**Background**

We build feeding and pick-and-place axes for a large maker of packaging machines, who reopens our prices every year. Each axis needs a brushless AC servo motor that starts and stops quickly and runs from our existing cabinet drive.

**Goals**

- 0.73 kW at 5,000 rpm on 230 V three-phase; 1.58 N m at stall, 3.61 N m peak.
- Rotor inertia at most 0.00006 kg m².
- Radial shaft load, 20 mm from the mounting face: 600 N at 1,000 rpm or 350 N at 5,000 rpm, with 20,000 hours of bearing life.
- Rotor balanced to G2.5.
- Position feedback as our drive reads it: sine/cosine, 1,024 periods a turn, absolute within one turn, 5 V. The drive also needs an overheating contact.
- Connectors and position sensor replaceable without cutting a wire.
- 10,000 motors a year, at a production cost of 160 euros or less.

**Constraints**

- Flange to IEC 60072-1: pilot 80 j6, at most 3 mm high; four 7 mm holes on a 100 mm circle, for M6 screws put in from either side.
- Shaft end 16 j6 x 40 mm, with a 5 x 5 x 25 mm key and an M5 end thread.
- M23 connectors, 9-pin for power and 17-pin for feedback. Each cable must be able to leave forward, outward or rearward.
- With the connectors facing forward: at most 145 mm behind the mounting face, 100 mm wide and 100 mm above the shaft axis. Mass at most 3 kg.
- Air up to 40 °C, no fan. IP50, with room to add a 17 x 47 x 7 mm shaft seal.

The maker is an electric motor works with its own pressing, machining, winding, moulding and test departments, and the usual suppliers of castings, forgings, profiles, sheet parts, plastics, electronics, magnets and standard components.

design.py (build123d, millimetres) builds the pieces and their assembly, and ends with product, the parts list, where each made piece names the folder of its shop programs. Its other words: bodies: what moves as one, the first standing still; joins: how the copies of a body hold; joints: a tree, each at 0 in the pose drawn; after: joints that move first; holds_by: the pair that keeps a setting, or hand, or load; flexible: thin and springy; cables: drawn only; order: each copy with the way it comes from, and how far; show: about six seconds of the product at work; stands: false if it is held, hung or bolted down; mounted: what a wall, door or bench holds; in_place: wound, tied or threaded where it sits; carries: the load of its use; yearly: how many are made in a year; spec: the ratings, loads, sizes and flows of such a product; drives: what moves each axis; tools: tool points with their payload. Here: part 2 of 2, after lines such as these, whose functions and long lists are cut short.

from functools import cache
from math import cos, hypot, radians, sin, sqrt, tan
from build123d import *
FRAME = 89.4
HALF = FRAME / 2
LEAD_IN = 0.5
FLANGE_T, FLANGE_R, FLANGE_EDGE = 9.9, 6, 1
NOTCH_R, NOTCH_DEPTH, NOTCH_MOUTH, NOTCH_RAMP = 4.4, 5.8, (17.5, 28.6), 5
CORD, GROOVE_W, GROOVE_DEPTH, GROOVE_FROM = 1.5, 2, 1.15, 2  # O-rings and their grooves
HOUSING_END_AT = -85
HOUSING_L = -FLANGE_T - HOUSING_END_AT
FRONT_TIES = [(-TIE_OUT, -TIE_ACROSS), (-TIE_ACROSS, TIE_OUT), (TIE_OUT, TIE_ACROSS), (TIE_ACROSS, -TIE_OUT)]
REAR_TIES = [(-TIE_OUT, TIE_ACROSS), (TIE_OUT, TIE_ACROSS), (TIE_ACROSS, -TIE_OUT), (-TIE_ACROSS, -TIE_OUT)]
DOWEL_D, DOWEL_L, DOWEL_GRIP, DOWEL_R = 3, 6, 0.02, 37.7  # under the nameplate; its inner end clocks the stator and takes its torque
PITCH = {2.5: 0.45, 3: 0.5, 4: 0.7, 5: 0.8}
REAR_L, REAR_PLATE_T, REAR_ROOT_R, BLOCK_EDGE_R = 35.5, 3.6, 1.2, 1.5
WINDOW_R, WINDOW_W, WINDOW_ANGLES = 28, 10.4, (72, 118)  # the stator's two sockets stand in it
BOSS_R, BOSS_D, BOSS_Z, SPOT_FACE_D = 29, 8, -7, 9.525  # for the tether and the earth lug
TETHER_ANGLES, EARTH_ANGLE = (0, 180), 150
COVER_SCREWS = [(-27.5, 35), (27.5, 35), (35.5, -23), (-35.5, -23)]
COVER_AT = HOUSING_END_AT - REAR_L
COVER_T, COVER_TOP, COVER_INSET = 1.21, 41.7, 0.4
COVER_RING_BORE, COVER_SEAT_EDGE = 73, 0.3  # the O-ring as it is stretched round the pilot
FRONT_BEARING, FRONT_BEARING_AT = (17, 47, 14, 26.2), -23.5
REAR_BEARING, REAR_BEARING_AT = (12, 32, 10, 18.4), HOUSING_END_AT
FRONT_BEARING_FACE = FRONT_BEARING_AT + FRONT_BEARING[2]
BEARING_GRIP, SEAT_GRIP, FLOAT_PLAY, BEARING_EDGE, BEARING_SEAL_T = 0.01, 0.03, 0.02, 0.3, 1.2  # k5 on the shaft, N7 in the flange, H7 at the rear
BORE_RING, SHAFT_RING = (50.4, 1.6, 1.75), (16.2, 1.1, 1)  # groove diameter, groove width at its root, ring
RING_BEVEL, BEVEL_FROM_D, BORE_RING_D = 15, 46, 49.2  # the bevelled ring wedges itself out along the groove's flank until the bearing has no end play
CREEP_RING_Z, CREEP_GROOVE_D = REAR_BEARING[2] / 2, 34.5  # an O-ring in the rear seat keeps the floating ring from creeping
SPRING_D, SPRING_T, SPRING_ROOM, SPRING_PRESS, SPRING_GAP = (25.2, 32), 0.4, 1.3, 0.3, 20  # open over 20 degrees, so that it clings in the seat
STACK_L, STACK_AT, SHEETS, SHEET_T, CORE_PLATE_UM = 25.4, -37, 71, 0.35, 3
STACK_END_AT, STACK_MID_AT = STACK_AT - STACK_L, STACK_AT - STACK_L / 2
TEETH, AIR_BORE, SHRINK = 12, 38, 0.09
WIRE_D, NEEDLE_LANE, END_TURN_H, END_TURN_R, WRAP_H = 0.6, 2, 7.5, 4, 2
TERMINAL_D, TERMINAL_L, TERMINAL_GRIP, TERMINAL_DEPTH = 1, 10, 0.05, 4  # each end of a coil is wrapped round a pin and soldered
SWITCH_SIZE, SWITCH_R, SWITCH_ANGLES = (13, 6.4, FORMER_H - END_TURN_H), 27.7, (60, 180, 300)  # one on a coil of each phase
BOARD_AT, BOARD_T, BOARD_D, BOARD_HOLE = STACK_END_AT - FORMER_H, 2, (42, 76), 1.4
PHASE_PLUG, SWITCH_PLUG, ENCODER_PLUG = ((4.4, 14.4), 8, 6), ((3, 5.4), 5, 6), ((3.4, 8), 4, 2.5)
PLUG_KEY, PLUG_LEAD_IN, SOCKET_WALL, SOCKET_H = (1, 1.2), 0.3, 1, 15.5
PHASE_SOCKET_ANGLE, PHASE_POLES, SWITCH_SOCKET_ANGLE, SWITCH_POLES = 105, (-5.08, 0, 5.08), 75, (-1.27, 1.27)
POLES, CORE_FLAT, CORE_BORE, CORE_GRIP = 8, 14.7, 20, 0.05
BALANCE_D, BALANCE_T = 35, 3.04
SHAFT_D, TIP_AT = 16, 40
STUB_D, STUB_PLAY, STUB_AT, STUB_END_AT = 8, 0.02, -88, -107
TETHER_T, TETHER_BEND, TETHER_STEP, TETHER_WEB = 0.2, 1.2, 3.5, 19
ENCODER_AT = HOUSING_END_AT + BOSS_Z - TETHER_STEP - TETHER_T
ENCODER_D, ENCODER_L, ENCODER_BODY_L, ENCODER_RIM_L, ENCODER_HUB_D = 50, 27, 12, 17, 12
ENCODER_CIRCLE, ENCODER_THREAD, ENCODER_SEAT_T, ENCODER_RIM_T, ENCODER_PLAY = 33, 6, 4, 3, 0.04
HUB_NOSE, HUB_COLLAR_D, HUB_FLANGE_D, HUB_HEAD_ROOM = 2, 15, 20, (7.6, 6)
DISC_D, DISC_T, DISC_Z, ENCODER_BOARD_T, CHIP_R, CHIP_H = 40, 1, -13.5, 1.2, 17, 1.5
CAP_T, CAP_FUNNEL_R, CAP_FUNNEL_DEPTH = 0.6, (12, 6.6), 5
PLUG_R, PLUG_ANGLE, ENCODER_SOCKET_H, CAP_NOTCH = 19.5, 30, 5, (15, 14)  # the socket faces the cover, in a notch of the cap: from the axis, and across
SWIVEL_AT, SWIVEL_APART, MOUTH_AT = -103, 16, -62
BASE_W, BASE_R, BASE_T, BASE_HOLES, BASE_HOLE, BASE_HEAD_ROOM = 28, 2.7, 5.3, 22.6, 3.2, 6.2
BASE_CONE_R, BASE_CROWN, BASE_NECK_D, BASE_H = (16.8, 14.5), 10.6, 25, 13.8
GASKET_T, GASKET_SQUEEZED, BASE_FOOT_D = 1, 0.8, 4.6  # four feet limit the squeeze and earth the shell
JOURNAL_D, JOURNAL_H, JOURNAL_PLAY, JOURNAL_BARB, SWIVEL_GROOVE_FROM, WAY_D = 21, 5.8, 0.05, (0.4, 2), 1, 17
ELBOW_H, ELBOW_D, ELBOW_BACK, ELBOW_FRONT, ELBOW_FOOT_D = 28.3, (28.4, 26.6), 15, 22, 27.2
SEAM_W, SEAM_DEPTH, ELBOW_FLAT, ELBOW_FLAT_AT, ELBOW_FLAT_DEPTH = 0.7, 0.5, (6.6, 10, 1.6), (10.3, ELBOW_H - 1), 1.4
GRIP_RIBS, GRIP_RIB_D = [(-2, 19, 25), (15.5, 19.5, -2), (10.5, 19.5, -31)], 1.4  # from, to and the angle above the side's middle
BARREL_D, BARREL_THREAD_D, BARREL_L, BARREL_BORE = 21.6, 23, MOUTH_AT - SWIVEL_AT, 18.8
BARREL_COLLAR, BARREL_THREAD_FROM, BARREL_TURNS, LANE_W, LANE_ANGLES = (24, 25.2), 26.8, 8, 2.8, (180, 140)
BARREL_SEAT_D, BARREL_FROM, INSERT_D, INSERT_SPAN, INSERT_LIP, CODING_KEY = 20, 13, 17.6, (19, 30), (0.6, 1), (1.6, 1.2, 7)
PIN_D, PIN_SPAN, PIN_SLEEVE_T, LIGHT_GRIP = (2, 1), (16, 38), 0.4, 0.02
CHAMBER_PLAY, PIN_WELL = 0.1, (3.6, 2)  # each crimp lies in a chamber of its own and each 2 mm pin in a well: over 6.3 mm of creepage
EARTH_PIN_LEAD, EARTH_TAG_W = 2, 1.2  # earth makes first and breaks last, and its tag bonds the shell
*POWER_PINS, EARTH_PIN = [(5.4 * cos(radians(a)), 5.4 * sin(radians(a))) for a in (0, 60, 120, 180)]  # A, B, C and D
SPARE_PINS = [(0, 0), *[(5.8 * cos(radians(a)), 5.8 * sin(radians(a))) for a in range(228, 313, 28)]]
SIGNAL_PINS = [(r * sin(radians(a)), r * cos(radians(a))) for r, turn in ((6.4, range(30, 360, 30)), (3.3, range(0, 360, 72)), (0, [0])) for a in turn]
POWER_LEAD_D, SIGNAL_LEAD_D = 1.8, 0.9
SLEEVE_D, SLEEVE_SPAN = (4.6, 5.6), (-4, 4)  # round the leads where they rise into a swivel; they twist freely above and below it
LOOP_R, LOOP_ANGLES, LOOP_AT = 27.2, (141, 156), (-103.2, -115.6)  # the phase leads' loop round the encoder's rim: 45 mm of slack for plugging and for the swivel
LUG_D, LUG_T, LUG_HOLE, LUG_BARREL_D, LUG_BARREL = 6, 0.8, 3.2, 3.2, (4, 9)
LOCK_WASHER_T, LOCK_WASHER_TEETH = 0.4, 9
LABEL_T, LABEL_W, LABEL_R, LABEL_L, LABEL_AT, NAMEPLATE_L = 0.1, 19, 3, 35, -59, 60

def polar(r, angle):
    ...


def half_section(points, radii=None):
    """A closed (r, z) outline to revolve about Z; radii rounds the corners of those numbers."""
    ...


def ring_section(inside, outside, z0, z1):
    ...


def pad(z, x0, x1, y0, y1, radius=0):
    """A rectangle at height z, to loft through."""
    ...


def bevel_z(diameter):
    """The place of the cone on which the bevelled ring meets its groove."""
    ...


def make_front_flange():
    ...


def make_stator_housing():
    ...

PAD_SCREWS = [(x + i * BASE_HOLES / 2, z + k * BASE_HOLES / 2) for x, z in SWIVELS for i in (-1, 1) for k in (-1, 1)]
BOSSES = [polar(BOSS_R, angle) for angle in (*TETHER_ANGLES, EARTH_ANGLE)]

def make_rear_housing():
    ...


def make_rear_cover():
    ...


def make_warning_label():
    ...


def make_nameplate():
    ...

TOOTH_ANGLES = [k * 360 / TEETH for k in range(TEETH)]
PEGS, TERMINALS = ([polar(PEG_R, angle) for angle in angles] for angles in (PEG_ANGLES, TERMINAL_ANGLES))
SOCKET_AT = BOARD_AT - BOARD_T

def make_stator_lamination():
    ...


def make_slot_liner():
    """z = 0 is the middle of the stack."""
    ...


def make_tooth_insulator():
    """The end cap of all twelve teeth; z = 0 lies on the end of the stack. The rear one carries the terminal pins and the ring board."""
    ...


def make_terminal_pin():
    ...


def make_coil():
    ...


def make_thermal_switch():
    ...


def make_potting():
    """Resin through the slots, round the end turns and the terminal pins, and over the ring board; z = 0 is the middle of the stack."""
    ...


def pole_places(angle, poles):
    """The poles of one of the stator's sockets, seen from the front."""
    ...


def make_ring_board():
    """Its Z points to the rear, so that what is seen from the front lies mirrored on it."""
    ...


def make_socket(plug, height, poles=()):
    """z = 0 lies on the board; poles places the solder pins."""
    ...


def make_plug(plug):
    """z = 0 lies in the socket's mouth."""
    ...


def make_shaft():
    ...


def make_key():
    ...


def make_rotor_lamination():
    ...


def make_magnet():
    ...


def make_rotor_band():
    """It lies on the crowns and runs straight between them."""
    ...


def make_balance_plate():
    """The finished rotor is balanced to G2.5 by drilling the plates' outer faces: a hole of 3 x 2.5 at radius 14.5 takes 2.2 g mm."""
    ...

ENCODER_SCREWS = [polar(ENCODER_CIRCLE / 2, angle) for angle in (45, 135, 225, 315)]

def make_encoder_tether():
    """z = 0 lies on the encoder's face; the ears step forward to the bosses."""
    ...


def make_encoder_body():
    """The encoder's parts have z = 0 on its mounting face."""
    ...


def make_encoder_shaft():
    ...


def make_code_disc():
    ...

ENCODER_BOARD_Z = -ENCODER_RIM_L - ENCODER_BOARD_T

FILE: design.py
def make_encoder_board():
    with BuildPart() as board:
        revolve(ring_section(HUB_COLLAR_D, ENCODER_D - 2, ENCODER_BOARD_Z, -ENCODER_RIM_L), Axis.Z)
        # Controller, four amplifiers, and memory, regulator and line driver
        with BuildSketch(Plane.XY.offset(ENCODER_BOARD_Z)):
            for count, first, span, size in ((1, 180, 360, (9, 9)), (4, 40, 120, (4, 5)), (3, 235, 105, (6, 4))):
                with PolarLocations(CHIP_R, count, first, span):
                    Rectangle(*size)
        extrude(amount=-CHIP_H)
        # The reading head faces the disc
        extrude(pad(-ENCODER_RIM_L, -DISC_D / 2, -DISC_D / 3, -4, 4), amount=CHIP_H)
    return board.part


def make_encoder_cap():
    r, (rim, throat), dip = ENCODER_D / 2, CAP_FUNNEL_R, CAP_FUNNEL_DEPTH - ENCODER_L
    with BuildPart() as cap:
        revolve(half_section([(r, -ENCODER_BODY_L), (r, -ENCODER_L), (rim, -ENCODER_L), (throat, dip), (throat, dip + 1.4 * CAP_T),
                              (rim + CAP_T / 2, CAP_T - ENCODER_L), (r - CAP_T, CAP_T - ENCODER_L), (r - CAP_T, -ENCODER_BODY_L)], {1: 1.5 + CAP_T, 6: 1.5}), Axis.Z)
        extrude(pad(-ENCODER_L, CAP_NOTCH[0], ENCODER_D, -CAP_NOTCH[1] / 2, CAP_NOTCH[1] / 2), amount=ENCODER_L + ENCODER_BOARD_Z, mode=Mode.SUBTRACT)
    return cap.part


# ---------------------------------------------------------------- connectors: Z up the swivel, X toward the mouth

JOURNAL_TOP = BASE_H + JOURNAL_H
SWIVEL_GROOVE = BASE_H + SWIVEL_GROOVE_FROM


def make_connector_base():
    neck, journal, barb = BASE_NECK_D / 2, JOURNAL_D / 2, JOURNAL_TOP - JOURNAL_BARB[1]
    with BuildPart() as base:
        revolve(half_section([(0, GASKET_SQUEEZED), (BASE_W, GASKET_SQUEEZED), (BASE_W, BASE_T), (BASE_CONE_R[0], BASE_T), (BASE_CONE_R[1], BASE_CROWN),
                              (neck, BASE_CROWN + LEAD_IN), (neck, BASE_H), (0, BASE_H)]), Axis.Z)
        with BuildSketch():
            RectangleRounded(BASE_W, BASE_W, BASE_R)
        extrude(amount=BASE_H, mode=Mode.INTERSECT)
        with GridLocations(BASE_HOLES, BASE_HOLES, 2, 2):
            Cylinder(BASE_FOOT_D / 2, GASKET_SQUEEZED, align=(Align.CENTER, Align.CENTER, Align.MIN))
        # Journal with its O-ring groove and the barb that keeps the elbow on
        revolve(half_section([(0, BASE_H), (journal, BASE_H), (journal, barb), (journal + JOURNAL_BARB[0], barb), (journal - LEAD_IN, JOURNAL_TOP), (0, JOURNAL_TOP)]), Axis.Z)
        revolve(ring_section(JOURNAL_D + 2 * (JOURNAL_PLAY - GROOVE_DEPTH), JOURNAL_D, SWIVEL_GROOVE, SWIVEL_GROOVE + GROOVE_W), Axis.Z, mode=Mode.SUBTRACT)
        Hole(WAY_D / 2 - LEAD_IN)
        with Locations((0, 0, BASE_H)), GridLocations(BASE_HOLES, BASE_HOLES, 2, 2):
            CounterBoreHole(BASE_HOLE / 2, BASE_HEAD_ROOM / 2, BASE_H - BASE_T)
    return base.part


def make_base_gasket():
    with BuildPart() as gasket:
        with BuildSketch():
            RectangleRounded(BASE_W, BASE_W, BASE_R)
            Circle(WAY_D / 2, mode=Mode.SUBTRACT)
            with GridLocations(BASE_HOLES, BASE_HOLES, 2, 2):
                Circle(BASE_FOOT_D / 2, mode=Mode.SUBTRACT)
        extrude(amount=GASKET_T)
    return gasket.part


def make_connector_elbow():
    along, side = Plane.YZ.shift_origin((0, 0, ELBOW_H)), ELBOW_FOOT_D / 2
    with BuildPart(mode=Mode.PRIVATE) as seam:
        with Locations(Location((0, 0, ELBOW_H - SEAM_DEPTH), (0, 45, 0))):
            Box(2 * ELBOW_H, 2 * ELBOW_H, SEAM_W)
        with BuildSketch(along):
            Circle(side - SEAM_DEPTH)
        extrude(amount=ELBOW_FRONT, both=True, mode=Mode.SUBTRACT)
        Cylinder(side - SEAM_DEPTH, 2 * ELBOW_H, mode=Mode.SUBTRACT)
    with BuildPart() as elbow:
        with Locations(Location((-ELBOW_BACK, 0, ELBOW_H), (0, 90, 0))):
            Cone(ELBOW_D[0] / 2, ELBOW_D[1] / 2, ELBOW_BACK + ELBOW_FRONT, align=(Align.CENTER, Align.CENTER, Align.MIN))
        fillet(elbow.edges().sort_by(Axis.X)[-1], LEAD_IN)
        # The back is rounded about the swivel, so that it clears its neighbour
        with BuildSketch():
            Circle(ELBOW_BACK - 0.1)
            Rectangle(ELBOW_FRONT + 1, 2 * ELBOW_BACK + 2, align=(Align.MIN, Align.CENTER))
        extrude(amount=2 * ELBOW_H, mode=Mode.INTERSECT)
        revolve(ring_section(0, ELBOW_FOOT_D, BASE_H, ELBOW_H), Axis.Z)
        add(seam.part, mode=Mode.SUBTRACT)
        # A flat and three grip ribs on each side
        for way in (1, -1):
            with BuildSketch(Plane.XZ.offset(way * (side - ELBOW_FLAT_DEPTH))):
                with Locations(ELBOW_FLAT_AT):
                    RectangleRounded(*ELBOW_FLAT)
            extrude(amount=way * 2 * ELBOW_FLAT_DEPTH, mode=Mode.SUBTRACT)
            for x0, x1, angle in GRIP_RIBS:
                out, up = polar(side - 0.2, angle)
                with Locations(Location(((x0 + x1) / 2, way * out, ELBOW_H + up), (0, 90, 0))):
                    Cylinder(GRIP_RIB_D / 2, x1 - x0)
        # Seat on the journal, way for the leads and seat of the barrel
        seat, way_r = JOURNAL_D / 2 + JOURNAL_PLAY, WAY_D / 2 + LEAD_IN
        catch, top = JOURNAL_TOP - JOURNAL_BARB[1] - JOURNAL_PLAY, JOURNAL_TOP + JOURNAL_PLAY
        revolve(half_section([(0, BASE_H), (seat + LEAD_IN, BASE_H), (seat, BASE_H + LEAD_IN), (seat, catch), (seat + JOURNAL_BARB[0], catch),
                              (seat + JOURNAL_BARB[0], top), (way_r, top), (way_r, ELBOW_H + 5), (0, ELBOW_H + 8)]), Axis.Z, mode=Mode.SUBTRACT)
        for x, d in ((0, WAY_D), (BARREL_FROM, BARREL_SEAT_D)):
            with BuildSketch(along.offset(x)):
                Circle(d / 2)
            extrude(amount=ELBOW_FRONT, mode=Mode.SUBTRACT)
    return elbow.part


def make_connector_barrel():
    """Barrel, inserts and pins have Z along the mouth's axis, from the swivel."""
    r, crest, seat, bore = BARREL_D / 2, BARREL_THREAD_D / 2, (BARREL_SEAT_D + LIGHT_GRIP) / 2, BARREL_BORE / 2
    lip_r, lip_end = INSERT_D / 2 - INSERT_LIP[0], INSERT_SPAN[1] + INSERT_LIP[1]
    with BuildPart() as barrel:
        thread = [(x, BARREL_THREAD_FROM + k + z) for k in range(BARREL_TURNS) for x, z in ((r, 0.05), (crest, 0.4), (crest, 0.6), (r, 0.95))]
        revolve(half_section([(r - 1, BARREL_THREAD_FROM), *thread, (r - 1, BARREL_THREAD_FROM + BARREL_TURNS)]), Axis.Z)
        # The thread is broken by six lanes for the quick-lock plug
        with BuildSketch(Plane.XY.offset(BARREL_THREAD_FROM)):
            for first in LANE_ANGLES:
                with PolarLocations(r, 3, first):
                    Rectangle(LANE_W, LANE_W)
        extrude(amount=BARREL_TURNS, mode=Mode.SUBTRACT)
        revolve(half_section([
            (INSERT_D / 2, BARREL_FROM), (seat, BARREL_FROM), (seat, ELBOW_FRONT), (r, ELBOW_FRONT), (r, BARREL_COLLAR[0]), (crest, BARREL_COLLAR[0]),
            (crest, BARREL_COLLAR[1]), (r, BARREL_COLLAR[1]), (r, BARREL_L), (bore + LEAD_IN, BARREL_L), (bore, BARREL_L - LEAD_IN),
            (bore, lip_end), (lip_r, lip_end), (lip_r, INSERT_SPAN[1]), (INSERT_D / 2, INSERT_SPAN[1])], {5: 0.3, 6: 0.3, 8: LEAD_IN}), Axis.Z)
        # Coding key
        extrude(pad(lip_end, -CODING_KEY[0] / 2, CODING_KEY[0] / 2, bore - CODING_KEY[1], bore + LEAD_IN), amount=CODING_KEY[2])
    return barrel.part


def make_insert(thick, thin):
    with BuildPart() as insert:
        revolve(ring_section(0, INSERT_D + LIGHT_GRIP, BARREL_FROM, INSERT_SPAN[1]), Axis.Z)
        for places, d in zip((thick, thin), PIN_D):
            for place in places:
                with Locations(Location((*place, BARREL_FROM), (180, 0, 0))):
                    CounterBoreHole(d / 2, d / 2 + PIN_SLEEVE_T + CHAMBER_PLAY / 2, INSERT_SPAN[0] - BARREL_FROM)
        if thick:
            with Locations(*[(*place, INSERT_SPAN[1]) for place in thick]):
                Hole(PIN_WELL[0] / 2, PIN_WELL[1])
            slit = (EARTH_TAG_W + CHAMBER_PLAY) / 2
            extrude(pad(BARREL_FROM, -INSERT_D, EARTH_PIN[0], -slit, slit), amount=INSERT_SPAN[0] - BARREL_FROM, mode=Mode.SUBTRACT)
    return insert.part


def make_power_insert():
    return make_insert([*POWER_PINS, EARTH_PIN], SPARE_PINS)


def make_feedback_insert():
    return make_insert([], SIGNAL_PINS)


def make_pin(d, longer=0):
    """A contact with its crimp sleeve."""
    r, sleeve, tip = (d + LIGHT_GRIP) / 2, d / 2 + PIN_SLEEVE_T, PIN_SPAN[1] + longer
    with BuildPart() as pin:
        revolve(half_section([(0, PIN_SPAN[0]), (sleeve, PIN_SPAN[0]), (sleeve, INSERT_SPAN[0]), (r, INSERT_SPAN[0]), (r, tip - r), (r / 3, tip), (0, tip)]), Axis.Z)
    return pin.part


def make_earth_pin():
    with BuildPart() as pin:
        add(make_pin(PIN_D[0], EARTH_PIN_LEAD))
        extrude(pad(PIN_SPAN[0], -INSERT_D / 2 - EARTH_PIN[0], 0, -EARTH_TAG_W / 2, EARTH_TAG_W / 2), amount=INSERT_SPAN[0] - PIN_SPAN[0])
    return pin.part


# ---------------------------------------------------------------- standard parts

def make_sleeve(diameters, span):
    with BuildPart() as sleeve:
        revolve(ring_section(*diameters, *span), Axis.Z)
    return sleeve.part


LUG_AXIS = LUG_BARREL_D / 2 + 0.1


def make_earth_lug():
    with BuildPart() as lug:
        with BuildSketch():
            Circle(LUG_D / 2)
            Rectangle(LUG_BARREL[0] + 1, LUG_D / 2, align=(Align.MIN, Align.CENTER))
            Circle(LUG_HOLE / 2, mode=Mode.SUBTRACT)
        extrude(amount=LUG_T)
        with BuildSketch(Plane.YZ.offset(LUG_BARREL[0])):
            with Locations((0, LUG_AXIS)):
                Circle(LUG_BARREL_D / 2)
        extrude(amount=LUG_BARREL[1] - LUG_BARREL[0])
    return lug.part


def make_lock_washer():
    """Serrated outside, as pressed flat."""
    with BuildPart() as washer:
        with BuildSketch():
            Circle(LUG_D / 2)
            Circle(LUG_HOLE / 2, mode=Mode.SUBTRACT)
            with PolarLocations(LUG_D / 2, LOCK_WASHER_TEETH):
                Rectangle(1.4, LOCK_WASHER_T, mode=Mode.SUBTRACT)
        extrude(amount=LOCK_WASHER_T)
    return washer.part


def make_bearing_ring(inside, outside, width):
    with BuildPart() as ring:
        revolve(ring_section(inside, outside, 0, width), Axis.Z)
        chamfer(ring.edges().filter_by(GeomType.CIRCLE), BEARING_EDGE)
    return ring.part


def ball_track(bearing):
    """The radius on which the balls run, and their own."""
    return (bearing[0] + bearing[1]) / 4, 0.145 * (bearing[1] - bearing[0])


def make_inner_ring(bearing):
    bore, _, width, land = bearing
    track, ball = ball_track(bearing)
    with BuildPart() as ring:
        add(make_bearing_ring(bore, land, width))
        with Locations((0, 0, width / 2)):
            Torus(track, ball + 0.02, mode=Mode.SUBTRACT)
    return ring.part


def make_outer_ring(bearing):
    bore, outside, width, land = bearing
    track, ball = ball_track(bearing)
    with BuildPart() as ring:
        add(make_bearing_ring(land + 0.5, outside, width))
        revolve(ring_section(land, outside + bore - land, BEARING_SEAL_T, width - BEARING_SEAL_T), Axis.Z, mode=Mode.SUBTRACT)
        with Locations((0, 0, width / 2)):
            Torus(track, ball)
    return ring.part


def make_retaining_ring(seat, free_edge, lug_r, thickness):
    """An open ring that lies on the diameter seat, with two eyes for the pliers."""
    eye = abs(seat / 2 - lug_r) - 0.2
    with BuildPart() as ring:
        with BuildSketch():
            Circle(max(seat, free_edge) / 2)
            Circle(min(seat, free_edge) / 2, mode=Mode.SUBTRACT)
            Rectangle(2 * eye, seat, align=(Align.CENTER, Align.MIN), mode=Mode.SUBTRACT)
            with Locations(*[(side * 1.5 * eye, sqrt(lug_r ** 2 - (1.5 * eye) ** 2)) for side in (1, -1)]):
                Circle(eye)
                Circle(eye / 2.4, mode=Mode.SUBTRACT)
        extrude(amount=thickness)
    return ring.part


def make_bevelled_ring():
    top = BORE_RING[2]
    with BuildPart() as ring:
        add(make_retaining_ring(BORE_RING_D, 41.4, 21.2, top))
        revolve(half_section([(BEVEL_FROM_D / 2, top), (BORE_RING[0] / 2, bevel_z(BORE_RING[0]) - FRONT_BEARING_FACE), (BORE_RING[0] / 2, top)]), Axis.Z, mode=Mode.SUBTRACT)
    return ring.part


def make_dowel():
    with BuildPart() as dowel:
        Cylinder(DOWEL_D / 2, DOWEL_L, align=(Align.CENTER, Align.CENTER, Align.MIN))
        chamfer(dowel.edges().filter_by(GeomType.CIRCLE), 0.3)
    return dowel.part


def make_wave_spring():
    rise = (SPRING_ROOM + SPRING_PRESS - SPRING_T) / 2
    with BuildLine() as rims:
        for d in SPRING_D:
            Spline(*[(*polar(d / 2, a), rise * (1 + sin(radians(3 * a))) - SPRING_PRESS / 2) for a in range(SPRING_GAP // 2, 361 - SPRING_GAP // 2, 10)])
    with BuildPart() as spring:
        extrude(Face.make_surface_from_curves(*rims.edges()), amount=SPRING_T, dir=(0, 0, 1))
    return spring.part


def make_o_ring(bore):
    with BuildPart() as ring:
        Torus((bore + CORD) / 2, CORD / 2)
    return ring.part


def make_screw(d, length, head_d, head_h, crown, key=0):
    """A socket screw for that key, or one with a cross recess; crown rounds the head."""
    with BuildPart() as screw:
        revolve(half_section([(0, -length), (0.39 * d, -length), (d / 2, 0.12 * d - length), (d / 2, 0), (head_d / 2, 0), (head_d / 2, head_h), (0, head_h)], {5: crown}), Axis.Z)
        with BuildSketch(Plane.XY.offset(head_h)):
            if key:
                RegularPolygon(key / 2, 6, major_radius=False)
            else:
                Rectangle(d, d / 5)
                Rectangle(d / 5, d)
        extrude(amount=-0.55 * head_h, mode=Mode.SUBTRACT)
    return screw.part


# ---------------------------------------------------------------- assembly

def at(x, across=0, up=0, turn=0, rearward=False):
    """A place on the shaft's axis or beside it; a rearward piece has its Z toward the cover."""
    return Plane.YZ.location * Location((across, HALF + up, x)) * Rotation(0, 0, turn) * Rotation(0, 180 * rearward, 0)


def on_ray(x, r, angle):
    return at(x, *polar(r, angle), turn=angle)


def on_pad(side, z=0):
    return Location((SWIVEL_AT, side * SWIVEL_APART, FRAME + z))


def in_mouth(side, across=0, up=0):
    return at(SWIVEL_AT, side * SWIVEL_APART + across, HALF + ELBOW_H + up)


POWER, FEEDBACK = -1, 1  # the side of each connector
SHEET_PLACES = [STACK_END_AT + k * (STACK_L - SHEET_T) / (SHEETS - 1) for k in reversed(range(SHEETS))]
BOSS_AT = HOUSING_END_AT + BOSS_Z
STATOR_PLUG_AT, ENCODER_PLUG_AT = SOCKET_AT - SOCKET_H, ENCODER_AT + ENCODER_BOARD_Z - ENCODER_SOCKET_H

if __name__ == "__main__":
    stator_sheet, rotor_sheet, insulator, coil, magnet = make_stator_lamination(), make_rotor_lamination(), make_tooth_insulator(), make_coil(), make_magnet()
    balance_plate, base, elbow, barrel = make_balance_plate(), make_connector_base(), make_connector_elbow(), make_connector_barrel()
    power_pin, signal_pin, gasket, swivel_seal = *map(make_pin, PIN_D), make_base_gasket(), make_o_ring(18.5)
    m4, pad_screw = make_screw(4, 12, 7, 4, 0.4, 3), make_screw(3, 10, 5.7, 1.65, 1.4, 2)
    m3, m2_5, cover_screw = make_screw(3, 6, 5.6, 2.4, 1.2), make_screw(2.5, 5, 5, 2.1, 1), make_screw(2.9, 6.5, 5.5, 2.4, 1.1)
    sleeve, sides = make_sleeve(SLEEVE_D, SLEEVE_SPAN), (POWER, FEEDBACK)
    liner, terminal, switch = make_slot_liner(), make_terminal_pin(), make_thermal_switch()
    assembly = Compound(children=[
        at(-FLANGE_T) * make_stator_housing(),  # Stator housing-1
        at(0) * make_front_flange(),  # Front flange-1
        at(HOUSING_END_AT) * make_rear_housing(),  # Rear housing-1
        at(COVER_AT, rearward=True) * make_rear_cover(),  # Rear cover-1
        Location((LABEL_AT, -HALF, HALF), (90, 0, 0)) * make_warning_label(),  # Warning label-1
        Location((-FLANGE_T - HOUSING_L / 2, HALF, HALF), (-90, 0, 0)) * make_nameplate(),  # Nameplate-1
        *[at(-NOTCH_DEPTH, *tie) * m4 for tie in FRONT_TIES],  # Flange screw
        *[at(HOUSING_END_AT - REAR_PLATE_T, *tie, rearward=True) * m4 for tie in REAR_TIES],  # Housing screw
        *[at(COVER_AT - COVER_T, *place, rearward=True) * cover_screw for place in COVER_SCREWS],  # Cover screw
        at(-FLANGE_T - GROOVE_FROM - GROOVE_W / 2) * make_o_ring(74.5),  # Flange O-ring-1
        at(HOUSING_END_AT + GROOVE_FROM + GROOVE_W / 2) * make_o_ring(75.5),  # Housing O-ring-1
        at(COVER_AT + GROOVE_DEPTH / 2) * make_o_ring(COVER_RING_BORE),  # Cover O-ring-1
        at(REAR_BEARING_AT + CREEP_RING_Z) * make_o_ring(CREEP_GROOVE_D - 2 * CORD),  # Bearing O-ring-1
        Location((STACK_MID_AT, DOWEL_R, HALF), (-90, 0, 0)) * make_dowel(),  # Stator dowel-1
        *[at(x) * stator_sheet for x in SHEET_PLACES],  # Stator lamination
        at(STACK_AT) * insulator,  # Tooth insulator-1
        at(STACK_END_AT, turn=180, rearward=True) * insulator,  # Tooth insulator-2
        *[at(STACK_MID_AT, turn=a) * liner for a in TOOTH_ANGLES],  # Slot liner
        *[at(STACK_END_AT - END_TURN_H + TERMINAL_DEPTH, *place, rearward=True) * terminal for place in TERMINALS],  # Terminal pin
        *[at(STACK_MID_AT, turn=a) * coil for a in TOOTH_ANGLES],  # Coil
        *[on_ray(BOARD_AT, SWITCH_R, a) * switch for a in SWITCH_ANGLES],  # Thermal switch
        at(BOARD_AT, rearward=True) * make_ring_board(),  # Ring board-1
        on_ray(SOCKET_AT, WINDOW_R, PHASE_SOCKET_ANGLE) * make_socket(PHASE_PLUG, SOCKET_H, PHASE_POLES),  # Phase socket-1
        on_ray(STATOR_PLUG_AT, WINDOW_R, PHASE_SOCKET_ANGLE) * make_plug(PHASE_PLUG),  # Phase plug-1
        on_ray(SOCKET_AT, WINDOW_R, SWITCH_SOCKET_ANGLE) * make_socket(SWITCH_PLUG, SOCKET_H, SWITCH_POLES),  # Thermal socket-1
        on_ray(STATOR_PLUG_AT, WINDOW_R, SWITCH_SOCKET_ANGLE) * make_plug(SWITCH_PLUG),  # Thermal plug-1
        at(STACK_MID_AT) * make_potting(),  # Potting-1
        at(0) * make_shaft(),  # Shaft-1
        at(0) * make_key(),  # Key-1
        *[at(x) * rotor_sheet for x in SHEET_PLACES],  # Rotor lamination
        *[at(x) * balance_plate for x in (STACK_AT, STACK_END_AT - BALANCE_T)],  # Balance plate
        *[at(STACK_END_AT, turn=k * 360 / POLES) * magnet for k in range(POLES)],  # Magnet
        at(STACK_END_AT) * make_rotor_band(),  # Rotor band-1
        at(FRONT_BEARING_AT) * make_inner_ring(FRONT_BEARING),  # Front bearing inner ring-1
        at(FRONT_BEARING_AT) * make_outer_ring(FRONT_BEARING),  # Front bearing outer ring-1
        at(REAR_BEARING_AT) * make_inner_ring(REAR_BEARING),  # Rear bearing inner ring-1
        at(REAR_BEARING_AT) * make_outer_ring(REAR_BEARING),  # Rear bearing outer ring-1
        at(FRONT_BEARING_FACE) * make_bevelled_ring(),  # Bore retaining ring-1
        at(FRONT_BEARING_FACE) * make_retaining_ring(SHAFT_RING[0], 20.4, 10, SHAFT_RING[2]),  # Shaft retaining ring-1
        at(REAR_BEARING_AT - SPRING_ROOM) * make_wave_spring(),  # Wave spring-1
        at(ENCODER_AT) * make_encoder_body(),  # Encoder body-1
        at(ENCODER_AT) * make_encoder_shaft(),  # Encoder shaft-1
        at(ENCODER_AT) * make_code_disc(),  # Code disc-1
        at(ENCODER_AT, turn=PLUG_ANGLE) * make_encoder_board(),  # Encoder board-1
        on_ray(ENCODER_AT + ENCODER_BOARD_Z, PLUG_R, PLUG_ANGLE) * make_socket(ENCODER_PLUG, ENCODER_SOCKET_H),  # Encoder socket-1
        at(ENCODER_AT, turn=PLUG_ANGLE) * make_encoder_cap(),  # Encoder cap-1
        on_ray(ENCODER_PLUG_AT, PLUG_R, PLUG_ANGLE) * make_plug(ENCODER_PLUG),  # Encoder plug-1
        at(ENCODER_AT) * make_encoder_tether(),  # Encoder tether-1
        *[at(ENCODER_AT + TETHER_T, *place) * m2_5 for place in ENCODER_SCREWS],  # Encoder face screw
        *[at(BOSS_AT - TETHER_T, *place, rearward=True) * m3 for place in BOSSES[:2]],  # Tether screw
        at(STUB_END_AT - ENCODER_SEAT_T, rearward=True) * m4,  # Encoder shaft screw-1
        at(BOSS_AT, *BOSSES[2], turn=EARTH_ANGLE + 90, rearward=True) * make_earth_lug(),  # Earth lug-1
        at(BOSS_AT - LUG_T, *BOSSES[2], rearward=True) * make_lock_washer(),  # Earth washer-1
        at(BOSS_AT - LUG_T - LOCK_WASHER_T, *BOSSES[2], rearward=True) * m3,  # Earth screw-1
        *[on_pad(side) * base for side in sides],  # Connector base
        *[on_pad(side) * elbow for side in sides],  # Connector elbow
        *[in_mouth(side) * barrel for side in sides],  # Connector barrel
        *[on_pad(side) * gasket for side in sides],  # Base gasket
        *[on_pad(side, z=SWIVEL_GROOVE + GROOVE_W / 2) * swivel_seal for side in sides],  # Swivel O-ring
        *[Location((HOUSING_END_AT + z, x, FRAME + BASE_T)) * pad_screw for x, z in PAD_SCREWS],  # Connector screw
        *[on_pad(side) * sleeve for side in sides],  # Lead sleeve
        in_mouth(POWER) * make_power_insert(),  # Power insert-1
        in_mouth(FEEDBACK) * make_feedback_insert(),  # Feedback insert-1
        *[in_mouth(POWER, *place) * power_pin for place in POWER_PINS],  # Power pin
        in_mouth(POWER, *EARTH_PIN) * make_earth_pin(),  # Earth pin-1
        *[in_mouth(POWER, *place) * signal_pin for place in SPARE_PINS],  # Spare pin
        *[in_mouth(FEEDBACK, *place) * signal_pin for place in SIGNAL_PINS],  # Signal pin
    ])


def copies(name, count, first=1):
    return [f"{name}-{k}" for k in range(first, first + count)]


def bought(name, finish, material, grams, **more):
    return {"bought": name, "finish": finish, "material": material, "grams": grams, **more}


ENCODER = "optical sine/cosine encoder, single-turn, 1024 periods, 5 V 0.5 W, 50 mm, blind hollow shaft 8 mm"
RECEPTACLE = "M23 x 1 rotatable angled receptacle housing, 28 mm flange, with swivel friction and stop"

# Both bearings have non-contact seals, which make no heat at speed, and are greased for life with a polyurea motor grease
BEARING_6303 = "deep groove ball bearing 6303-2RZ C3, 17 x 47 x 14, non-contact seals, polyurea grease for 150 C"
BEARING_6201 = "deep groove ball bearing 6201-2RZ C3, 12 x 32 x 10, non-contact seals, polyurea grease for 150 C"
STATOR_SHEETS, ROTOR_SHEETS = copies("Stator lamination", SHEETS), copies("Rotor lamination", SHEETS)
INSULATORS, COILS, MAGNETS = copies("Tooth insulator", 2), copies("Coil", TEETH), copies("Magnet", POLES)
LINERS, TERMINAL_PINS, SWITCHES = copies("Slot liner", TEETH), copies("Terminal pin", len(TERMINALS)), copies("Thermal switch", len(SWITCH_ANGLES))
SOCKETS = ["Phase socket-1", "Thermal socket-1"]
POWER_CONTACTS = [*copies("Power pin", len(POWER_PINS)), "Earth pin-1", *copies("Spare pin", len(SPARE_PINS))]
SIGNAL_CONTACTS = copies("Signal pin", len(SIGNAL_PINS))
LOCKED_SCREWS = [("Flange screw", 4, "Stator housing-1"), ("Housing screw", 4, "Stator housing-1"), ("Connector screw", 8, "Rear housing-1"),
                 ("Tether screw", 2, "Rear housing-1"), ("Encoder face screw", 4, "Encoder body-1"), ("Encoder shaft screw", 1, "Shaft-1")]
FRONT, REAR, ABOVE = [1, 0, 0], [-1, 0, 0], [0, 0, 1]


def put(names, way, travel):
    return {"put": [names] if isinstance(names, str) else names, "from": way, "travel": travel}


def point(x, across, up):
    return [x, across, HALF + up]


def lead(d, colour, side, pin, start, rise):
    """A lead from its start in the frame, up through the sleeve at the offset rise, and round the elbow to a pin's crimp."""
    elbow = "power elbow" if side == POWER else "feedback elbow"
    x, across = SWIVEL_AT + rise[0], side * SWIVEL_APART + rise[1]
    end = (side * SWIVEL_APART + pin[0], HALF + ELBOW_H + pin[1])
    return {"d": d, "finish": f"{colour} plastic", "through": [
        *[["frame", point(*place), way] for place, way in start], *[["frame", point(x, across, HALF + z), ABOVE] for z in SLEEVE_SPAN],
        [elbow, point(x, across, HALF + JOURNAL_TOP - 2), ABOVE], *[[elbow, point(SWIVEL_AT + z, *end), FRONT] for z in (BARREL_FROM - 2, PIN_SPAN[0])]]}


def power_lead(colour, k, start):
    return lead(POWER_LEAD_D, colour, POWER, [*POWER_PINS, EARTH_PIN][k], start, polar(0.73 * POWER_LEAD_D, 45 + 90 * k))


def phase_lead(colour, k):
    """From its plug, out and back round the encoder's rim."""
    r, (bend, end), (out, back) = LOOP_R + 1.1 * POWER_LEAD_D * k, LOOP_ANGLES, LOOP_AT
    return power_lead(colour, k, [((STATOR_PLUG_AT - PHASE_PLUG[2], *pole_places(PHASE_SOCKET_ANGLE, PHASE_POLES)[k]), REAR),
                                  ((out, *polar(r, bend)), [0, *polar(1, bend + 90)]), (((out + back) / 2, *polar(r, end)), REAR), ((back, *polar(r, bend)), [0, *polar(1, bend - 90)])])


def earth_lead():
    way = polar(1, EARTH_ANGLE - 90)
    across, up = (at_boss + LUG_BARREL[1] * step for at_boss, step in zip(BOSSES[2], way))
    return power_lead("#8fb31d", 3, [((BOSS_AT - LUG_AXIS, across, up), [0, *way])])


def thermal_lead(k, pin):
    across, up = pole_places(SWITCH_SOCKET_ANGLE, SWITCH_POLES)[1 - k]
    start = [((STATOR_PLUG_AT - SWITCH_PLUG[2], across, up), REAR), ((SWIVEL_AT - 7, across + 4, up + 5), [0, *polar(1, 60)])]
    return lead(SIGNAL_LEAD_D, "white", FEEDBACK, SIGNAL_PINS[pin - 1], start, ((k - 0.5) * SIGNAL_LEAD_D, -1.6 * SIGNAL_LEAD_D))


def encoder_lead(k, pin, colour):
    """From its plug in a half circle through the cap's notch, and forward beside the encoder."""
    row, column = k % 2 - 0.5, k // 2 - 1.5
    top, centre, bend = ENCODER_PLUG_AT - ENCODER_PLUG[2], PLUG_R + 3.3, 3.3 + row
    arc = [(top, centre - bend, REAR), (top - bend, centre, [0, *polar(1, PLUG_ANGLE)]), (top, centre + bend, FRONT)]
    start = [((x, *tuple(Vector(r, 1.6 * column).rotate(Axis.Z, PLUG_ANGLE))[:2]), way) for x, r, way in arc]
    start += [((SWIVEL_AT - 1 - 1.2 * column, SWIVEL_APART + 5 + 1.2 * row, ENCODER_D / 2), [0, *polar(1, 110)])]
    return lead(SIGNAL_LEAD_D, colour, FEEDBACK, SIGNAL_PINS[pin - 1], start, (-column * SIGNAL_LEAD_D, row * SIGNAL_LEAD_D))


product = {
    "name": "Brushless AC servo motor, 100 mm bolt circle, 0.73 kW",
    "yearly": 10000,
    "pieces": {
        "Stator housing": {"folder": "stator_housing", "material": "aluminium 6063-T6", "finish": "#17161c paint"},
        "Front flange": {"folder": "front_flange", "material": "aluminium A380", "finish": "#17161c paint"},
        "Rear housing": {"folder": "rear_housing", "material": "aluminium A380", "finish": "#17161c paint"},
        "Rear cover": {"folder": "rear_cover", "material": "steel DC01", "finish": "#17161c paint"},
        "Warning label": {"folder": "warning_label", "material": "PET", "finish": "white plastic"},
        "Nameplate": {"folder": "nameplate", "material": "PET", "finish": "light grey plastic"},
        "Shaft": {"folder": "shaft", "material": "alloy steel 42CrMo4", "finish": "steel"},
        "Stator lamination": {"folder": "stator_lamination", "material": "electrical steel M270-35A", "finish": "steel"},
        "Rotor lamination": {"folder": "rotor_lamination", "material": "electrical steel M270-35A", "finish": "steel"},
        "Tooth insulator": {"folder": "tooth_insulator", "material": "PPS-GF40", "finish": "#b59a6a plastic"},
        "Balance plate": {"folder": "balance_plate", "material": "brass C260", "finish": "brass"},
        "Ring board": {"folder": "ring_board", "material": "FR4", "finish": "green plastic"},
        "Encoder tether": {"folder": "encoder_tether", "material": "stainless spring steel 301", "finish": "stainless steel", "flexible": True},
        "Coil": bought("enamelled copper winding wire 0.6 mm, class 200, 72 turns", "copper", "copper", 15.4),
        "Slot liner": bought("aramid slot insulation paper 0.25 mm, class H, creased from the roll", "#e8dfc0 plastic", "aramid paper", 0.3),
        "Terminal pin": bought("knurled solder terminal pin 1 x 10", "tin", "brass", 0.07),
        "Potting": bought("ceramic-filled epoxy potting resin, class H", "dark grey plastic", "epoxy resin", 97),
        "Thermal switch": bought("bimetal thermal cut-out 130 C, normally closed, 250 V 2 A, with reinforced insulation", "light grey plastic", "steel", 1),
        "Phase socket": bought("keyed board socket, 3 pins at 5.08 mm, 400 V 16 A, 150 C", "black plastic", "PPS", 2),
        "Phase plug": bought("keyed crimp plug, 3 pins at 5.08 mm, 400 V 16 A, 150 C", "black plastic", "PPS", 1.5),
        "Thermal socket": bought("keyed board socket, 2 pins at 2.54 mm, 50 V 2 A, 150 C", "white plastic", "PPS", 0.7),
        "Thermal plug": bought("keyed crimp plug, 2 pins at 2.54 mm, 50 V 2 A, 150 C", "white plastic", "PPS", 0.3),
        "Stator dowel": {"bought": f"ISO2338 {DOWEL_D}x{DOWEL_L}"},
        "Magnet": bought("NdFeB N42UH loaf magnet 25.4 x 11 x 3.5, crown R11, nickel-plated", "nickel", "neodymium", 6.4),
        "Rotor band": bought("glass-fibre banding tape, resin-impregnated", "#b9a65a plastic", "glass fibre", 1.7),
        "Key": bought("parallel key DIN 6885 AB 5 x 5 x 25", "steel", "steel", 4.8),
        "Front bearing inner ring": bought(BEARING_6303, "steel", "steel", 30), "Front bearing outer ring": bought(BEARING_6303, "steel", "steel", 85),
        "Rear bearing inner ring": bought(BEARING_6201, "steel", "steel", 11), "Rear bearing outer ring": bought(BEARING_6201, "steel", "steel", 27),
        "Bore retaining ring": bought("bevelled internal circlip 47 x 1.75, 15 degrees", "blackened steel", "spring steel", 7, flexible=True),
        "Shaft retaining ring": bought("circlip DIN 471 17 x 1", "blackened steel", "spring steel", 0.9, flexible=True),
        "Wave spring": bought("wave spring washer with a gap, clings in a 32 bore, 25.2 inside, 0.4 thick, free height 3, 85 N at 1.3", "blackened steel", "spring steel", 0.9, flexible=True),
        # The two O-rings on the spigots are stretched 1% into their grooves, and the cover's 3% round its pilot
        **{name: {"bought": f"ORING {bore}x{CORD}", "material": "rubber FKM"}
           for name, bore in (("Flange O-ring", 74), ("Housing O-ring", 75), ("Cover O-ring", 71), ("Bearing O-ring", 31.5), ("Swivel O-ring", 18.5))},
        "Base gasket": bought("flat seal for a 28 mm receptacle flange, 1 mm", "black rubber", "rubber FKM", 1),
        "Flange screw": {"bought": "ISO4762 M4x12", "finish": "blackened steel"}, "Housing screw": {"bought": "ISO4762 M4x12", "finish": "blackened steel"},
        "Cover screw": {"bought": "TAPPING 2.9x6.5", "finish": "blackened steel"}, "Connector screw": {"bought": "ISO7380 M3x10", "finish": "blackened steel"},
        "Encoder shaft screw": {"bought": "ISO4762 M4x12"}, "Encoder face screw": {"bought": "ISO7045 M2.5x5"},
        "Tether screw": {"bought": "ISO7045 M3x6"}, "Earth screw": {"bought": "ISO7045 M3x6"},
        "Lead sleeve": bought("heat-shrink sleeve 6.4 mm, 2:1, 175 C", "white plastic", "PVDF", 0.2),
        "Earth lug": bought("crimp ring terminal M3, 1 mm2", "tin", "copper", 0.6),
        "Earth washer": bought("serrated lock washer DIN 6798 A 3.2", "zinc steel", "spring steel", 0.06),
        "Encoder body": bought(ENCODER, "aluminium", "aluminium", 68, threads=[
            {"male": False, "d": 2.5, "pitch": PITCH[2.5], "from": [x, y, 0], "to": [x, y, -ENCODER_THREAD]} for x, y in ENCODER_SCREWS]),
        "Encoder shaft": bought(ENCODER, "stainless steel", "stainless steel", 15),
        "Code disc": bought(ENCODER, "clear", "glass", 3),
        "Encoder board": bought(ENCODER, "green plastic", "FR4", 6),
        "Encoder socket": bought(ENCODER, "#1f78c8 plastic", "PA6", 1),
        "Encoder cap": bought(ENCODER, "stainless steel", "stainless steel", 12),
        "Encoder plug": bought("keyed crimp plug, 8 pins, 50 V 1 A", "#1f78c8 plastic", "PA6", 0.5),
        "Connector base": bought(RECEPTACLE, "#17161c paint", "zinc", 34),
        "Connector elbow": bought(RECEPTACLE, "#17161c paint", "zinc", 62),
        "Connector barrel": bought(RECEPTACLE, "nickel", "brass", 22),
        "Power insert": bought("M23 power connector insert, 9 pins, 630 V 30 A: the supply inlet", "black plastic", "PA6", 3),
        "Feedback insert": bought("M23 signal connector insert, 17 pins, 125 V 3.6 A", "black plastic", "PA6", 3),
        "Power pin": bought("M23 power connector pin 2 mm with crimp terminal, 630 V 30 A", "gold", "brass", 0.7),
        "Earth pin": bought("M23 protective earth pin 2 mm, leading, with crimp terminal and shell tag", "gold", "brass", 0.8),
        "Spare pin": bought("M23 connector pin 1 mm with crimp terminal, 7 A", "gold", "brass", 0.2),
        "Signal pin": bought("M23 connector pin 1 mm with crimp terminal, 7 A", "gold", "brass", 0.2),
    },
    "bodies": {
        "frame": ["Stator housing-1"],
        "rotor": ["Shaft-1", "Key-1", *ROTOR_SHEETS, *copies("Balance plate", 2), *MAGNETS, "Rotor band-1", "Front bearing inner ring-1",
                  "Rear bearing inner ring-1", "Shaft retaining ring-1", "Encoder shaft-1", "Code disc-1", "Encoder shaft screw-1"],
        "power elbow": ["Connector elbow-1", "Connector barrel-1", "Power insert-1", *POWER_CONTACTS],
        "feedback elbow": ["Connector elbow-2", "Connector barrel-2", "Feedback insert-1", *SIGNAL_CONTACTS],
    },
    "joins": [
        # A stack is gathered from the press on pins, by its stacking holes or its tab, then clamped and bonded with epoxy in one bake
        *[[a, b, "glue"] for stack in (STATOR_SHEETS, ROTOR_SHEETS) for a, b in zip(stack, stack[1:])],
        # The housing is shrunk on at 160 C; the first two laminations lie in its relief groove
        *[[sheet, "Stator housing-1", "press"] for sheet in STATOR_SHEETS[2:]], ["Stator dowel-1", "Stator housing-1", "press"],
        # The flange is warmed for the bearing. The fit grips to 85 C; the ring is set in retaining compound, which holds it beyond that
        ["Front bearing outer ring-1", "Front flange-1", "press"],
        *[[name, "Shaft-1", "press"] for name in (*ROTOR_SHEETS, *copies("Balance plate", 2), "Key-1", "Front bearing inner ring-1", "Rear bearing inner ring-1")],
        *[[name, insulator, "tie"] for name in COILS for insulator in INSULATORS],
        *[[pin, other, how] for k, pin in enumerate(TERMINAL_PINS) for other, how in ((INSULATORS[1], "press"), (COILS[k // 2], "solder"), ("Ring board-1", "solder"))],
        *[[name, "Ring board-1", "solder"] for name in (*SWITCHES, *SOCKETS)],
        *[[name, "Potting-1", "glue"] for name in (*COILS, *LINERS, *SWITCHES, "Ring board-1", "Stator housing-1")],
        # Each magnet is also bonded to its flat, across the edges of all the laminations
        *[[name, "Rotor band-1", "glue"] for name in MAGNETS],
        ["Balance plate-1", ROTOR_SHEETS[0], "glue"], ["Balance plate-2", ROTOR_SHEETS[-1], "glue"],
        *[[name, "Stator housing-1", "glue"] for name in ("Warning label-1", "Nameplate-1")],
        # Removable thread locker
        *[[screw, tapped, "glue"] for name, count, tapped in LOCKED_SCREWS for screw in copies(name, count)],
        *[[name, "Power insert-1", "press"] for name in (*POWER_CONTACTS, "Connector barrel-1")],
        *[[name, "Feedback insert-1", "press"] for name in (*SIGNAL_CONTACTS, "Connector barrel-2")],
        *[[f"{name} plug-1", f"{name} socket-1", "press"] for name in ("Phase", "Thermal", "Encoder")],
    ],
    "joints": [
        {"name": "shaft", "type": "hinge", "on": "frame", "moves": "rotor", "at": point(FRONT_BEARING_FACE, 0, 0), "axis": FRONT},
        # An elbow turns up to 180 degrees either way; inward it meets its neighbour first, even with that turned aside.
        *[{"name": f"{name} swivel", "type": "hinge", "on": "frame", "moves": f"{name} elbow", "at": point(SWIVEL_AT, side * SWIVEL_APART, HALF + BASE_H),
           "axis": [0, 0, side], "range": [-25, 180], "after": {f"{other} swivel": 90}, "holds_by": [f"Swivel O-ring-{k}", f"Connector elbow-{k}"]}
          for k, name, other, side in ((1, "power", "feedback", POWER), (2, "feedback", "power", FEEDBACK))],
    ],
    "drives": [{"joint": "shaft", "by": [STATOR_SHEETS[SHEETS // 2], "Rotor band-1"], "rated": 1.58, "peak": 3.61, "speed": 30000, "brake": False}],
    "tools": [{"on": "Shaft-1", "at": point(TIP_AT / 2, 0, 0), "payload_kg": 35}],
    # Rails, all from the servo drive in its cabinet, which also holds the stop circuit and the fuses:
    #   230 V three-phase, amplitudes of 4.9 A at stall and 14 A at peak: power pins A, B, C, three 1 mm2 leads, phase plug, ring board, twelve coils in star;
    #     the sequence A, B, C (U, V, W) turns the shaft clockwise as seen from its tip, to IEC 60034-8
    #   protective earth: the leading pin D, which also bonds its shell, a 1 mm2 lead, the lug on the rear housing
    #   5 V, 0.1 A: feedback pins 9 and 10 to the encoder's plug; its sine, cosine and data pairs come back on pins 1 to 6
    #   the drive's thermal input: feedback pins 13 and 14, thermal plug, ring board, three switches in series, one on each phase
    "cables": [
        *[phase_lead(colour, k) for k, colour in enumerate(("brown", "black", "blue"))], earth_lead(), thermal_lead(0, 13), thermal_lead(1, 14),
        *[encoder_lead(k, pin, colour) for k, (pin, colour) in enumerate(zip((1, 2, 3, 4, 5, 6, 9, 10), ("black", "white", "red", "pink", "green", "yellow", "orange", "grey")))],
    ],
    "order": [
        {"group": "board", "steps": [{"put": ["Ring board-1"]}, put(SWITCHES, FRONT, 10), put(SOCKETS, REAR, 10)]},
        {"group": "stator", "steps": [
            {"put": STATOR_SHEETS[:1]}, *[put(sheet, REAR, 5) for sheet in STATOR_SHEETS[1:]],
            put(INSULATORS[0], FRONT, 10), put(INSULATORS[1], REAR, 10), put(LINERS, REAR, 45), put(TERMINAL_PINS, REAR, 12),
            {"put": COILS, "in_place": "wound"}, put("@board", REAR, 10)]},
        {"group": "rotor core", "steps": [{"put": ROTOR_SHEETS[:1]}, *[put(sheet, REAR, 5) for sheet in ROTOR_SHEETS[1:]]]},
        {"group": "rotor", "steps": [
            {"put": ["Shaft-1"]}, put("Balance plate-1", REAR, 80), put("@rotor core", REAR, 80), put(MAGNETS, REAR, 80),
            put("Balance plate-2", REAR, 55), {"put": ["Rotor band-1"], "in_place": "wound"},
            put(["Rear bearing inner ring-1", "Rear bearing outer ring-1"], REAR, 40)]},
        {"group": "drive end", "steps": [
            {"put": ["Front flange-1"]}, put(["Front bearing inner ring-1", "Front bearing outer ring-1"], FRONT, 30),
            put("Bore retaining ring-1", FRONT, 20), put("Flange O-ring-1", REAR, 20), put("@rotor", REAR, 70), put("Shaft retaining ring-1", FRONT, 55)]},
        {"group": "rear end", "steps": [{"put": ["Rear housing-1"]}, put("Housing O-ring-1", FRONT, 15), put("Wave spring-1", FRONT, 20), put("Bearing O-ring-1", FRONT, 15)]},
        {"group": "cover", "steps": [{"put": ["Rear cover-1"]}, put("Cover O-ring-1", FRONT, 10)]},
        {"group": "encoder", "steps": [
            {"put": ["Encoder body-1", "Encoder shaft-1", "Code disc-1", "Encoder board-1", "Encoder socket-1", "Encoder cap-1"]},
            put("Encoder tether-1", FRONT, 10), put(copies("Encoder face screw", 4), FRONT, 12)]},
        {"put": ["Stator housing-1"]}, put("Stator dowel-1", [0, 1, 0], 12), put("@stator", REAR, 70), {"put": ["Potting-1"], "in_place": "poured"},
        put("@drive end", FRONT, 105), put(copies("Flange screw", 4), FRONT, 25),
        put("@rear end", REAR, 40), put(copies("Housing screw", 4), REAR, 50),
        put(copies("Base gasket", 2), ABOVE, 10), put(copies("Connector base", 2), ABOVE, 20), put(copies("Connector screw", 8), ABOVE, 25),
        put(copies("Swivel O-ring", 2), ABOVE, 15),
        # The leads are crimped to their contacts on the bench; each head comes with them, and its plugs and lug drop through the base's 16 mm bore
        *[step for k, name, contacts in ((1, "Power", POWER_CONTACTS), (2, "Feedback", SIGNAL_CONTACTS)) for step in (
            {"group": f"{name} head", "steps": [{"put": [f"{name} insert-1"]}, put(contacts, REAR, 25), put(f"Connector barrel-{k}", FRONT, 30), put(f"Connector elbow-{k}", REAR, 20)]},
            put(f"@{name} head", ABOVE, 15))],
        {"put": copies("Lead sleeve", 2), "in_place": "threaded"},
        put("Earth lug-1", REAR, 35), put("Earth washer-1", REAR, 35), put("Earth screw-1", REAR, 40), put(["Phase plug-1", "Thermal plug-1"], REAR, 40),
        # Dowel, tab and flat set the commutation angle within 2 degrees; with direct current in the winding the tether's slots trim it, and the rest is stored in the encoder
        put("@encoder", REAR, 35), put("Encoder shaft screw-1", REAR, 30), put(copies("Tether screw", 2), REAR, 40), put("Encoder plug-1", REAR, 15),
        put("@cover", REAR, 15), put(copies("Cover screw", 4), REAR, 15),
        put("Key-1", [0, 1, 0], 10), put("Warning label-1", [0, -1, 0], 10), put("Nameplate-1", [0, 1, 0], 10),
    ],
    "show": [
        {"move": {"power swivel": 90, "feedback swivel": 90}, "seconds": 0.8}, {"move": {"power swivel": 0, "feedback swivel": 0}, "seconds": 0.8},
        {"move": {"shaft": 90}, "seconds": 0.5}, {"move": {"shaft": 180}, "seconds": 0.5},
        {"move": {"shaft": 1260}, "seconds": 2, "steady": True}, {"move": {"shaft": 720}, "seconds": 1.4},
    ],
    "carries": [{"on": ["Shaft-1"], "newtons": 600}],
    "stands": False, "mounted": ["Front flange-1"],
    "spec": {"size": [168, FRAME, 132], "grams": 2700, "volts": 230, "watts": 730, "ip": 50, "mates": [["Front flange-1", "PCD 100"], ["Shaft-1", "M5"]],
             "loads": [{"joint": "shaft", "newton_metres": 3.61}, {"on": "Shaft-1", "newtons": 600, "way": [0, 0, -1], "at": point(TIP_AT / 2, 0, 0)}]},
}
